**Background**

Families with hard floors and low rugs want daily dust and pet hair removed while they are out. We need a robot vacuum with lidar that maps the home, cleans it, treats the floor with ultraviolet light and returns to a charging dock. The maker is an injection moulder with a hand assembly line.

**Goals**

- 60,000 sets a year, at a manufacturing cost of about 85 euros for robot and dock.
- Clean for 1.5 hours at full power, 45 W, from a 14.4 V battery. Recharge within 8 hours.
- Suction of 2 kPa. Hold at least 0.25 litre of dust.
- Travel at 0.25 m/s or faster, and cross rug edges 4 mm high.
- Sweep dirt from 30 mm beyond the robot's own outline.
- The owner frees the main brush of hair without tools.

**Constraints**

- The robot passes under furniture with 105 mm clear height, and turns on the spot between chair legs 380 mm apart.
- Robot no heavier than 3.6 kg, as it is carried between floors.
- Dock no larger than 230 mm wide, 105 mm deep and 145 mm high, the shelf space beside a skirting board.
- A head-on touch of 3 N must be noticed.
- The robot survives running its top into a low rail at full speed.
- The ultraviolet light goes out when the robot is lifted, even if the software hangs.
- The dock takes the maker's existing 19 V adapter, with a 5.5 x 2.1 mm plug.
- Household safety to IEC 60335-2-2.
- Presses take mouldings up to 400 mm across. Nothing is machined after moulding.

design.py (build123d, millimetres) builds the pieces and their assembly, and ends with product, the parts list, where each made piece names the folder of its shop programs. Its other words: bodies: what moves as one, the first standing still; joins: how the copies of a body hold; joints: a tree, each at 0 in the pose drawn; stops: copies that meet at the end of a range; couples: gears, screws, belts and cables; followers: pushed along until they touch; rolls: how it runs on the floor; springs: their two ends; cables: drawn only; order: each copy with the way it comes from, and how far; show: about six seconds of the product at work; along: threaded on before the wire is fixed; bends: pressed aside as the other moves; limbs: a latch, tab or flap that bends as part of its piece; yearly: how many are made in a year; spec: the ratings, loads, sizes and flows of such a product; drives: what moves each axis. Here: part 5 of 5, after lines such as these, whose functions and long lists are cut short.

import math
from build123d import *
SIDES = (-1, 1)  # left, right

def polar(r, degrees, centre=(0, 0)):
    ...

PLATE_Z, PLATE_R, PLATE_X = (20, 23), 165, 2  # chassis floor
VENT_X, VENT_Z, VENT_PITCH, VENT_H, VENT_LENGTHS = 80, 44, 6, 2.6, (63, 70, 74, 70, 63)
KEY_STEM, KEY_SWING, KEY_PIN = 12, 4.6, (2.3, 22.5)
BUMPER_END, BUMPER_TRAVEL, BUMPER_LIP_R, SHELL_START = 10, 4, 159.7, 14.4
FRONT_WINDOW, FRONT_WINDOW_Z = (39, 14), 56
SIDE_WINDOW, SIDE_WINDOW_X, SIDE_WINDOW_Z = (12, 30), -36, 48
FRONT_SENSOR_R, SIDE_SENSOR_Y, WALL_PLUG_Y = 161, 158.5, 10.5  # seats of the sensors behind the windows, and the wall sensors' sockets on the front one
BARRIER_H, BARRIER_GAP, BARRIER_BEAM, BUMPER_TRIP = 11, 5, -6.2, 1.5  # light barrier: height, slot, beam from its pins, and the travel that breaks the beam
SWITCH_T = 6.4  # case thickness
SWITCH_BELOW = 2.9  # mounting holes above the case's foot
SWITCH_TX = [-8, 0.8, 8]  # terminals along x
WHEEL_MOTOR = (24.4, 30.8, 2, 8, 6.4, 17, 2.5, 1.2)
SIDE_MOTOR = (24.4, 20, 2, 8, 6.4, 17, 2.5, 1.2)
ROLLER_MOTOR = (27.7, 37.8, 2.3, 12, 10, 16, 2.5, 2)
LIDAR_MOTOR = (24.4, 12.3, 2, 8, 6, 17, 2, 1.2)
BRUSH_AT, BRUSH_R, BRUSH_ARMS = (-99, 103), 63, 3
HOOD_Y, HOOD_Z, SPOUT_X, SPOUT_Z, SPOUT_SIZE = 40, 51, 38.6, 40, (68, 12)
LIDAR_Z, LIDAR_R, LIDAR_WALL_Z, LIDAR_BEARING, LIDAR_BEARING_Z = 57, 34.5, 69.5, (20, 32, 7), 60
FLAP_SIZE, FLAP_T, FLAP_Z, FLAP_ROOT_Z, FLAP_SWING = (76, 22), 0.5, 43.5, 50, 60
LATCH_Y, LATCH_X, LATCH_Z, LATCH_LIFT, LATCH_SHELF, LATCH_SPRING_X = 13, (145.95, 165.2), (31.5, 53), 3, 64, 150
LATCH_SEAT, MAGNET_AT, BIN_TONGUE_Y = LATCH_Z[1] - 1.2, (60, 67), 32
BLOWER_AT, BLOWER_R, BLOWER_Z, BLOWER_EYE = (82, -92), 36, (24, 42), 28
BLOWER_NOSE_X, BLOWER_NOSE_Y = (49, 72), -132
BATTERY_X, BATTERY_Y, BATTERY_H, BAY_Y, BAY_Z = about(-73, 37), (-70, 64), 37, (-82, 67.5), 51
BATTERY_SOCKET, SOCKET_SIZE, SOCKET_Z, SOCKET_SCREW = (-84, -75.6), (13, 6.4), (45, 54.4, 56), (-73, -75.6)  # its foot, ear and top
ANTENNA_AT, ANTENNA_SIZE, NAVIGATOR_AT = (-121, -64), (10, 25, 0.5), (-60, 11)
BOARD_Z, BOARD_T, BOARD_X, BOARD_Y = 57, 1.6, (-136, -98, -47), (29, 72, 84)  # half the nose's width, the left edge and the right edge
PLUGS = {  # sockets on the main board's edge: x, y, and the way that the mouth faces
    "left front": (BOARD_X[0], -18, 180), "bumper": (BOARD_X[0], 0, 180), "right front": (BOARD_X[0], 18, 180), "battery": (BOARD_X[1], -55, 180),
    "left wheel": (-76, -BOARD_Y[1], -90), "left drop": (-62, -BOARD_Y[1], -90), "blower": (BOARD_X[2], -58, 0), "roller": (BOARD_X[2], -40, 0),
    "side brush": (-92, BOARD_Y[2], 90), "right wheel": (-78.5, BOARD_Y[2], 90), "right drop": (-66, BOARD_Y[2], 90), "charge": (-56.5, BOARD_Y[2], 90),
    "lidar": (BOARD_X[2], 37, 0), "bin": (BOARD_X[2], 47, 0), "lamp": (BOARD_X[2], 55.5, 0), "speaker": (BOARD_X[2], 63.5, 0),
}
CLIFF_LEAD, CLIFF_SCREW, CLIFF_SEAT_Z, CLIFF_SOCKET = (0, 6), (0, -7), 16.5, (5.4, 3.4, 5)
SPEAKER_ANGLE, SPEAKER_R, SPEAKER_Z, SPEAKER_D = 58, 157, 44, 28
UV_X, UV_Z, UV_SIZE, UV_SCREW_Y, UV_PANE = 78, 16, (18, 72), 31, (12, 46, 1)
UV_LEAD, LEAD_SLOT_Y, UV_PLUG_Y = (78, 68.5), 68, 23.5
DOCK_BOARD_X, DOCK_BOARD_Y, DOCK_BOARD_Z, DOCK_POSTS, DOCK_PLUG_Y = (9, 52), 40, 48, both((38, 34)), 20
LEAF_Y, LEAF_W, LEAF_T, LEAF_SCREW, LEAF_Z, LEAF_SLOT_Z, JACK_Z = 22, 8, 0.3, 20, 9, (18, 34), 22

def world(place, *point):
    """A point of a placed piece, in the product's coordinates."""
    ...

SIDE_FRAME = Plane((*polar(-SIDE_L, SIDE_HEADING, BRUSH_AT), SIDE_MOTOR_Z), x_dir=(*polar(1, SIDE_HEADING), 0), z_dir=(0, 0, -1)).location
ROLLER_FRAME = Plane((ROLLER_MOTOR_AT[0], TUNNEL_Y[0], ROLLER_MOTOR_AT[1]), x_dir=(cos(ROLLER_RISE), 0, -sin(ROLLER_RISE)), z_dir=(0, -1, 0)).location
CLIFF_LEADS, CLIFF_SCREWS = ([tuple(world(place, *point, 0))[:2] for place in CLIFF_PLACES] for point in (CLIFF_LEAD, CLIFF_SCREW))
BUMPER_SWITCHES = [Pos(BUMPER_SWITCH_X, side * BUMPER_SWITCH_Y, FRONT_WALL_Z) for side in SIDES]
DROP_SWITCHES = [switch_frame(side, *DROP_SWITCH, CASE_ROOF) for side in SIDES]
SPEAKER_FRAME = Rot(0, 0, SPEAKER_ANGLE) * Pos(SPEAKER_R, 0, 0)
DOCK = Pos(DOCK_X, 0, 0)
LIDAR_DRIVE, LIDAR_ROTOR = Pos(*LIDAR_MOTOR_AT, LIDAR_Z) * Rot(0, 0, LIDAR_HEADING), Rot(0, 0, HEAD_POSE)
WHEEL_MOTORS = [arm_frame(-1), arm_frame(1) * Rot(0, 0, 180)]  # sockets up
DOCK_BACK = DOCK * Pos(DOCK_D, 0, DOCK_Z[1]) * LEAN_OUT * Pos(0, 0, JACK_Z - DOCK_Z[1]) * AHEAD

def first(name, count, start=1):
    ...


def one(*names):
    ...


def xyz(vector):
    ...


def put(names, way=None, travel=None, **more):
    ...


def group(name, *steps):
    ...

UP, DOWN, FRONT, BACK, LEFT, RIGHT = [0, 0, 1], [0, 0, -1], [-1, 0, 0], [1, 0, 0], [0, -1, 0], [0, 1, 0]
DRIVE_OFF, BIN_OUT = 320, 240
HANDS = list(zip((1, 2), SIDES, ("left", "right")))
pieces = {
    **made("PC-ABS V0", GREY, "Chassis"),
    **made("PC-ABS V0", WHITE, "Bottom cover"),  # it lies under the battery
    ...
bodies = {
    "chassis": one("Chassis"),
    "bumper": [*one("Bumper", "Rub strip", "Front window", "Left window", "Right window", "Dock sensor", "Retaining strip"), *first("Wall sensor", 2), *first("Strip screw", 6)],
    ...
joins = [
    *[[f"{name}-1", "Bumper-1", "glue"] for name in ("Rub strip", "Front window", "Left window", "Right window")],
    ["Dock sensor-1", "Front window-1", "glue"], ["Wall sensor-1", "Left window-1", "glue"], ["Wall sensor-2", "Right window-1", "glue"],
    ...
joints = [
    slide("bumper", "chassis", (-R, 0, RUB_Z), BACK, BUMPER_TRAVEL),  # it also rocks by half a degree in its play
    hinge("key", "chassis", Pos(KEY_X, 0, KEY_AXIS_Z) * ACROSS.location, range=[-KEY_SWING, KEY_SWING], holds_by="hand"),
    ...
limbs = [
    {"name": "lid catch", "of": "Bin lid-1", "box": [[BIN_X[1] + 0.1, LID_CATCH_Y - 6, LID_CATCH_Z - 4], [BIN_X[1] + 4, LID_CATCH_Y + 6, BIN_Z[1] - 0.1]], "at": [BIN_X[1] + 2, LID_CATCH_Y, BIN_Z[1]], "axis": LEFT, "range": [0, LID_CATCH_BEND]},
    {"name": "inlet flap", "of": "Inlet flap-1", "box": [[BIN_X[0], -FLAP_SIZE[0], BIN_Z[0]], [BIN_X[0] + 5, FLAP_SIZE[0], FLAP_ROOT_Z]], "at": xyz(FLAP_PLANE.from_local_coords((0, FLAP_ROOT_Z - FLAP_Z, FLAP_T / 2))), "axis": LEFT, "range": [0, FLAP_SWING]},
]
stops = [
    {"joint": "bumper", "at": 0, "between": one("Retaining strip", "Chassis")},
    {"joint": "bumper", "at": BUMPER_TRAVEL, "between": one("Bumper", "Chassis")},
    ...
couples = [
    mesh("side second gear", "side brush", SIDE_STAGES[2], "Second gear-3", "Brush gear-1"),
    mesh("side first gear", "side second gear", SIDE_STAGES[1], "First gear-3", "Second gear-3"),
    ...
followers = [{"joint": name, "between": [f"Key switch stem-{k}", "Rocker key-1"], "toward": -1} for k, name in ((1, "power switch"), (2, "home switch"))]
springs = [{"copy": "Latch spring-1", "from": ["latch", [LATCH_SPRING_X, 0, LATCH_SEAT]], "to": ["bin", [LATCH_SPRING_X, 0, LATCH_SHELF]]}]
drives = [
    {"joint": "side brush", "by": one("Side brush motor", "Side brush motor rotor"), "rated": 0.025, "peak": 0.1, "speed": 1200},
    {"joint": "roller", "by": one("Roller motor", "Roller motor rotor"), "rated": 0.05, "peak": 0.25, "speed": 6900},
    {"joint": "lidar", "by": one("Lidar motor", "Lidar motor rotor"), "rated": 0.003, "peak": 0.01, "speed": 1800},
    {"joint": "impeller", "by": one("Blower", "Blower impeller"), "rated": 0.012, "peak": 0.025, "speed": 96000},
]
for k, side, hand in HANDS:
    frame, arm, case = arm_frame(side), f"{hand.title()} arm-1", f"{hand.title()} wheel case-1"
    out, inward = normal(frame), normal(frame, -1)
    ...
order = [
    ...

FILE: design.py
    group("bin lid", put("Bin lid-1"), put("Lid seal-1", DOWN, 15)),
    group(
        "bin", put("Dust bin-1"), put("Bin magnet-1", DOWN, 10), put("Inlet flap-1", UP, 40), put("@bin fascia", BACK, 20), put(one("Pleated filter", "Filter band"), UP, 40), put("Foam filter-1", UP, 40),
        put("@bin lid", UP, 20), put("Lid pin-1", LEFT, 18), put("Lid pin-2", RIGHT, 18),
    ),
    put("@bin", UP, 50),
    group("lidar rotor", put("Lidar turntable-1"), put("Lidar scanner-1", UP, 20), put("Lidar head-1", UP, 25), put(first("Head screw", 3), DOWN, 15)),
    group(
        "lidar", put("Lidar base-1"), put("Lidar coil-1", UP, 15), put(one("Lidar bearing inner ring", "Lidar bearing outer ring"), UP, 15), put(one("Lidar motor", "Lidar motor rotor"), DOWN, 15),
        put(first("Lidar motor screw", 2), UP, 15), put("Lidar pulley-1", UP, 12), put("@lidar rotor", UP, 20), put("Lidar belt-1", in_place="wound"),  # the endless belt is stretched over its pulleys
    ),
    group(
        "top", put("Upper shell-1"), put("Turret guard-1", UP, 15), put("Rocker key-1", UP, 20), put("Top panel-1", UP, 35), put(first("Panel screw", 9), DOWN, 15),
        put("@lidar", DOWN, 45), put(first("Lidar screw", 4), DOWN, 20),
    ),
    put("@top", UP, 70),
    put(first("Tower screw", 6), DOWN, 50),
    group(
        "bumper", put("Bumper-1"), put("Rub strip-1", FRONT, 15), put("Front window-1", BACK, 15), put("Left window-1", RIGHT, 15), put("Right window-1", LEFT, 15),
        put("Dock sensor-1", BACK, 10), put("Wall sensor-1", RIGHT, 10), put("Wall sensor-2", LEFT, 10), put(first("Bumper spring", 2), BACK, 10),
    ),
    put("@bumper", FRONT, 190),
    put("Retaining strip-1", DOWN, 25),
    put(first("Strip screw", 6), DOWN, 20),
    put("Battery-1", DOWN, 50),
    group("bottom cover", put("Bottom cover-1"), put("UV window-1", UP, 15), put("UV board-1", UP, 10), put(first("UV board screw", 2), UP, 15)),
    put("@bottom cover", DOWN, 30),
    put(first("Bottom screw", 8), DOWN, 25),
    group("end cap", put("End cap-1"), put("Idle bush-1", LEFT, 10)),
    group(
        "roller", put("Roller tube-1"), put("Drive plug-1", LEFT, 15), put(first("Roller fin", 2) + first("Bristle row", 2), RIGHT, 160),
        put("Idle plug-1", RIGHT, 15), put("Idle pin-1", RIGHT, 15), put("@end cap", RIGHT, 12),
    ),
    {"put": ["@roller"], "path": [[0, 6, 0], [0, 0, -45]]},
    group("roller guard", put("Roller guard-1"), put("Squeegee-1", DOWN, 10)),
    put("@roller guard", DOWN, 25),
    group("side brush", put("Side brush-1"), put("Brush arms-1", in_place="poured"), put(first("Tuft", BRUSH_ARMS), DOWN, 10)),  # the arms are injected over the hub
    put("@side brush", DOWN, 20),
    put("Side brush screw-1", DOWN, 20),
    group("dock cap", put("Dock cap-1"), put("Light pipe-1", DOWN, 25)),
    group(
        "dock", put("Dock body-1"), put(first("Dock foot", 4), DOWN, 10), {"put": first("Dock leaf", 2), "path": [[0, 0, 3], [12, 0, 0], [0, 0, 110]]}, put(first("Contact screw", 2, 3), UP, 110),
        put("Dock socket-1", BACK, 20), put("Socket nut-1", FRONT, 15), put("Dock board-1", UP, 70), put(first("Board screw", 2, 5), UP, 70),
        put("Dock window-1", UP, 80), put("@dock cap", UP, 70), put(first("Dock screw", 2), DOWN, 110),
    ),
    put("@dock", BACK, 40),
]

# Supply rails
#   Pack, 14.4 V, 3.1 A at full power and 6 A at stall, through the 8 A fuse and the main switch: wheel bridges, roller, side brush, lamp and blower.
#     The power key closes the switch and the controller holds it. Switched off, the robot draws under 0.1 mA.
#   Charge, 19 V, 1 A, from the dock's socket through its switch and leaves to the two contacts, then through the charger, which works by itself, to the pack.
#     The middle lead of plug "battery" brings the pack's thermistor to the charger.
#   5 V, 1.2 A, step-down from the main switch or from the contacts, so that the dock starts a robot whose pack is flat: lidar link, lidar motor, amplifier.
#   3.3 V, 0.9 A, step-down from 5 V: controller, navigation computer with its radio, sensors.
# Drivers and inputs, and the plug that reaches each
#   Wheel motors: a reversing bridge each, limited to 0.77 A, the peak torque; their Hall encoders go to timer inputs; plugs "left wheel" and "right wheel".
#   Roller, side brush: low-side switches with freewheel diodes, and shunts by which the controller finds a jam; plugs "roller" and "side brush".
#   Blower: its own driver, speed line and tachometer; plug "blower".   Lidar motor and link: low-side switch and serial line; plug "lidar".
#   Cliff sensors and bumper switch of a side, each with its own socket: plugs "left front" and "right front".
#   Dock receiver, into which the wall sensors are plugged: plug "bumper".   Lamp, bin sensor, speaker: plugs "lamp", "bin" and "speaker".
#   Drop switches, closed on the floor; either one, opened, cuts wheels, brushes, blower and lamp without the controller: plugs "left drop" and "right drop".
# The leads of the pack, the lamp, the bumper and the lidar have slack, so that the pack, the bottom cover, the bumper and the top come off before they are unplugged.


def cable(d, finish, points, ends=("chassis", "chassis")):
    """A lead through points; the last of them lies on the second body."""
    points = [Vector(p) for p in points]
    steps = [(b - a).normalized() for a, b in zip(points, points[1:])]
    ways = [(a + b).normalized() for a, b in zip(steps[:1] + steps, steps + steps[-1:])]
    return {"d": d, "finish": finish, "through": [[ends[p is points[-1]], xyz(p), xyz(way)] for p, way in zip(points, ways)]}


def pair(d, run, terminals, ends=("chassis", "chassis")):
    """A red and a black lead that run side by side, then part to their terminals."""
    shifts = [Vector(1, 1, 1) * (side * 0.35 * d) for side in SIDES]
    return [cable(d, finish, [Vector(p) + shift for p in run] + list(tail), ends) for finish, shift, tail in zip(("red plastic", "black plastic"), shifts, terminals)]


def plug(name, depth=1):
    """A lead's first two points, out of the mouth of its socket on the main board."""
    x, y, heading = PLUGS[name]
    return [(*polar(r, heading, (x, y)), BOARD_Z + BOARD_T + 2.2) for r in (-depth, 3)]


def tags(frame, motor):
    return [[world(frame, side * motor[0] / 3, 0, -motor[1] - 2)] for side in SIDES]


def switch_tags(place):
    """The leads come down onto the common and the normally closed tag, so that a broken one reads as lifted."""
    return [[world(place, x, -SWITCH_BELOW - 4.5, SWITCH_T / 2) + Vector(0, 0, z) for z in (4.5, 1.5)] for x in SWITCH_TX[::2]]


def mirrored(side, *points):
    return [(x, side * y, z) for x, y, z in points]


SIGNAL, SENSOR_PLUG_X = "grey plastic", 5 - FRONT_SENSOR_R
REAR_RUN = [(-20, 64.5, 62), (4, 63, 61), (22, 65, 55), (36, 67, 42), (42, LEAD_SLOT_Y, 31), (49, LEAD_SLOT_Y, 27)]
cables = [
    *pair(1.8, [*plug("battery", 12), (-107, -62, 62), (-103, -74, 63), (-94, -76, 64)], [[(BATTERY_SOCKET[0] + x, BATTERY_SOCKET[1], z) for z in (61, SOCKET_Z[2])] for x in (-4, 4)]),
    cable(1.8, SIGNAL, [*plug("battery", 12), (-110, -62, 61), (-107, -76, 62), (-95, -80, 64), (-86, -77.5, 62), (*BATTERY_SOCKET, SOCKET_Z[2])]),
    cable(3.2, "black plastic", [(*BATTERY_SOCKET, SOCKET_Z[0]), (-87, -76, 33), (-85, -76, 19), (-73, -76, 15), (-60, -76, 20), (-57, -76, 33), (-64, -76, 42), (-73, -75.5, 37), (-74, BATTERY_Y[0], 30)]),
    cable(1.1, "black plastic", [(NAVIGATOR_AT[0] - 6, NAVIGATOR_AT[1] - 13, BOARD_Z + BOARD_T + 3.2), (-72, -6, 65), (-88, -15, 65), (-108, -32, 63), (-119, -48, 52), (-121, -53, 32), (ANTENNA_AT[0], -55, PLATE_Z[1] + ANTENNA_SIZE[2])]),
    *pair(1.4, [*plug("charge"), (-50, 92, 60), (-30, 91, 59), (30, 90, 59), (70, 88, 52), (105, 83, 38), (126, 80.5, 29), (138, 78, 26), (143, 66, 25.5), (143, 40, 25.5)], [[(142, 20, 26), (142, -8, 26), (145.5, -17, 23.5)], [(143.5, 30, 25), (145.5, 23, 23.5)]]),
    *pair(1.4, [*plug("roller"), (-38, -37, 58), (-35, -32, 52), (-30, -32, 46)], tags(ROLLER_FRAME, ROLLER_MOTOR), ("chassis", "roller unit")),
    *pair(1.1, [*plug("side brush"), (-96, 91, 62), (-101, 87, 64), (-102.5, 78, 66), (-108, 70, 67)], tags(SIDE_FRAME, SIDE_MOTOR)),
    *pair(1, [*plug("lidar"), (-39, 35, 56), (-42, 28, 48), (-44, 6, 41), (-38, -8, 40), (-29, -2, 40), (-26, 20, 39.5), (-25, 40, 38)], tags(LIDAR_DRIVE, LIDAR_MOTOR)),
    cable(1.6, SIGNAL, [*plug("lidar"), (-38, 33, 56), (-34, 18, 49), (-37, -10, 47), (-29, -21, 47), (-20, -12, 48), (-14, 0, 50), (-3, 1, 53), (0, 0, LIDAR_Z + 1.2)]),
    cable(3, "black plastic", [*plug("blower"), (-20, -58, 63), (15, -58, 58), (32, -65, 47), (38, -78, 37), (BLOWER_AT[0] - BLOWER_R + 0.5, -87, 33)]),
    cable(1.4, SIGNAL, [*plug("bin"), (-35, 57, 61), *REAR_RUN, (MAGNET_AT[0] - 6, MAGNET_AT[1], PLATE_Z[1] + 0.8)]),
    *pair(1, [*plug("lamp"), (-34, 60, 61), *REAR_RUN, (58, 72.5, 26.5), (68, 72, 26), (76, 69, 24.5), (81, 69, 18.5), (88, 76, 16), (80, 85, 16), (62, 82, 16), (56, 68, 16), (64, 52, 16), (84, 46, 15), (94, 34, 14), (93, 26, UV_Z - 2)], [[(UV_X + UV_SIZE[0] / 2, UV_PLUG_Y + side * 0.6, UV_Z - 2)] for side in SIDES]),
    *pair(0.8, [*plug("speaker"), (-36, 71, 59), (-24, 90, 56), (0, 95, 55), (45, 96, 54), (68, 112, 48)], [[world(SPEAKER_FRAME, -5, y, SPEAKER_Z)] for y in (-3, 3)]),
    cable(1.8, SIGNAL, [*plug("bumper"), (-145, 5, 59), (-144, 15, 52), (-142, 14, 41), (-142, 0, 38), (-142, -14, 41), (-144, -17, 51), (-148, -10, 56), (-151, -2, 56), (SENSOR_PLUG_X, 0, FRONT_WINDOW_Z)], ("chassis", "bumper")),
    *pair(1.4, [world(DOCK, x, -DOCK_PLUG_Y, z) for x, z in ((51, 52), (56, 52), (61, 46), (60, 34))] + [world(DOCK, 58, -8, 25)], [[world(DOCK_BACK, x, 0, -13)] for x in (-2, 2)], ("dock", "dock")),
    *pair(1.4, [world(DOCK, x, DOCK_PLUG_Y, z) for x, z in ((51, 52), (56, 52), (60, 44), (54, 26))], [[world(DOCK, 38, side * 18, 14), world(DOCK, LEAF_SCREW + 3.5, side * LEAF_Y, LEAF_Z + LEAF_T)] for side in SIDES], ("dock", "dock")),
]
for k, side, hand in HANDS:
    front = [*plug(f"{hand} front"), *mirrored(side, (-144, 26, 60), (-139, 40, 60))]
    near, far = CLIFF_LEADS[2 - k::2]
    cliff_top, barrier = PLATE_Z[0] + CLIFF_SOCKET[2], [world(BUMPER_SWITCHES[k - 1], x, 0, BARRIER_H / 2) for x in (10, 6)]
    inside_bumper = [(*polar(164.2, 180 - side * a), 64) for a in range(14, 70, 8)]
    cables += [
        cable(2.6, "black plastic", [*plug(f"{hand} wheel"), *mirrored(side, (-74, 92, 60), (-67, 87.5, 54)), world(WHEEL_MOTORS[k - 1], 0, 10, -WHEEL_MOTOR[1] - 4)], ("chassis", f"{hand} arm")),
        *pair(1, [*plug(f"{hand} drop"), *mirrored(side, (-58, 93, 64), (-47, 98, 66))], switch_tags(DROP_SWITCHES[k - 1])),
        cable(1.4, SIGNAL, [*front, *mirrored(side, (-131, 47, 59), (-126.5, 55, 56)), *barrier]),
        cable(1.4, SIGNAL, [*front, *mirrored(side, (-136, 46, 51), (-134.5, 49.5, 40)), (*near, 30), (*near, cliff_top)]),
        cable(1.4, SIGNAL, [*front, *mirrored(side, (-135, 55, 64), (-130, 74, 62), (-112, 98, 56), (-94, 113, 54)), (*far, 40), (*far, cliff_top)]),
        cable(1.4, SIGNAL, [*mirrored(side, (SENSOR_PLUG_X, WALL_PLUG_Y, FRONT_WINDOW_Z), (-153, 12, 57), (-154, 19, 61), (-159, 28, 64)), *inside_bumper, *mirrored(side, (-47, 155, 60), (-41, 152, 53), (SIDE_WINDOW_X, SIDE_SENSOR_Y - 3, SIDE_WINDOW_Z))], ("bumper", "bumper")),
    ]

product = {
    "name": "Robot vacuum cleaner with lidar and charging dock",
    "yearly": 60000,
    "pieces": pieces,
    "bodies": bodies,
    "joins": joins,
    "joints": joints,
    "stops": stops,
    "couples": couples,
    "followers": followers,
    "limbs": limbs,
    "bends": [["Throat boot-1", "Roller housing-1"]],  # the boot is bonded to the spout too, and folds between it and the frame
    "springs": springs,
    "drives": drives,
    "rolls": {"along": FRONT, "wheels": [["left wheel", "Tyre-1"], ["right wheel", "Tyre-2"], ["caster roller", "Caster roller-1"]]},
    "cables": cables,
    "order": order,
    "show": [
        {"move": {"key": KEY_SWING}, "seconds": 0.3},
        {"move": {"key": 0, "lidar": 360, "impeller": 720}, "seconds": 0.7},
        {"move": {"roll": DRIVE_OFF, "dock": DRIVE_OFF, "lidar": 1800, "impeller": 4320, "side brush": -1440, "roller": 2880}, "seconds": 3, "steady": True},
        {"move": {"bumper": BUMPER_TRAVEL, "lidar": 1980}, "seconds": 0.4},
        {"move": {"bumper": 0, "latch": LATCH_LIFT}, "seconds": 0.4},
        {"move": {"bin": 110}, "seconds": 1.2},
    ],
    "spec": {
        "grams": 3580, "volts": 14.4, "watts": 45, "run_hours": 1.5,
        "flows": [{"of": "air", "bar": 0.02, "in": [SPOUT_X - 5, 0, SPOUT_Z], "out": [sum(BLOWER_NOSE_X) / 2, -148, VENT_Z], "open": {"inlet flap": FLAP_SWING}}],
    },
}
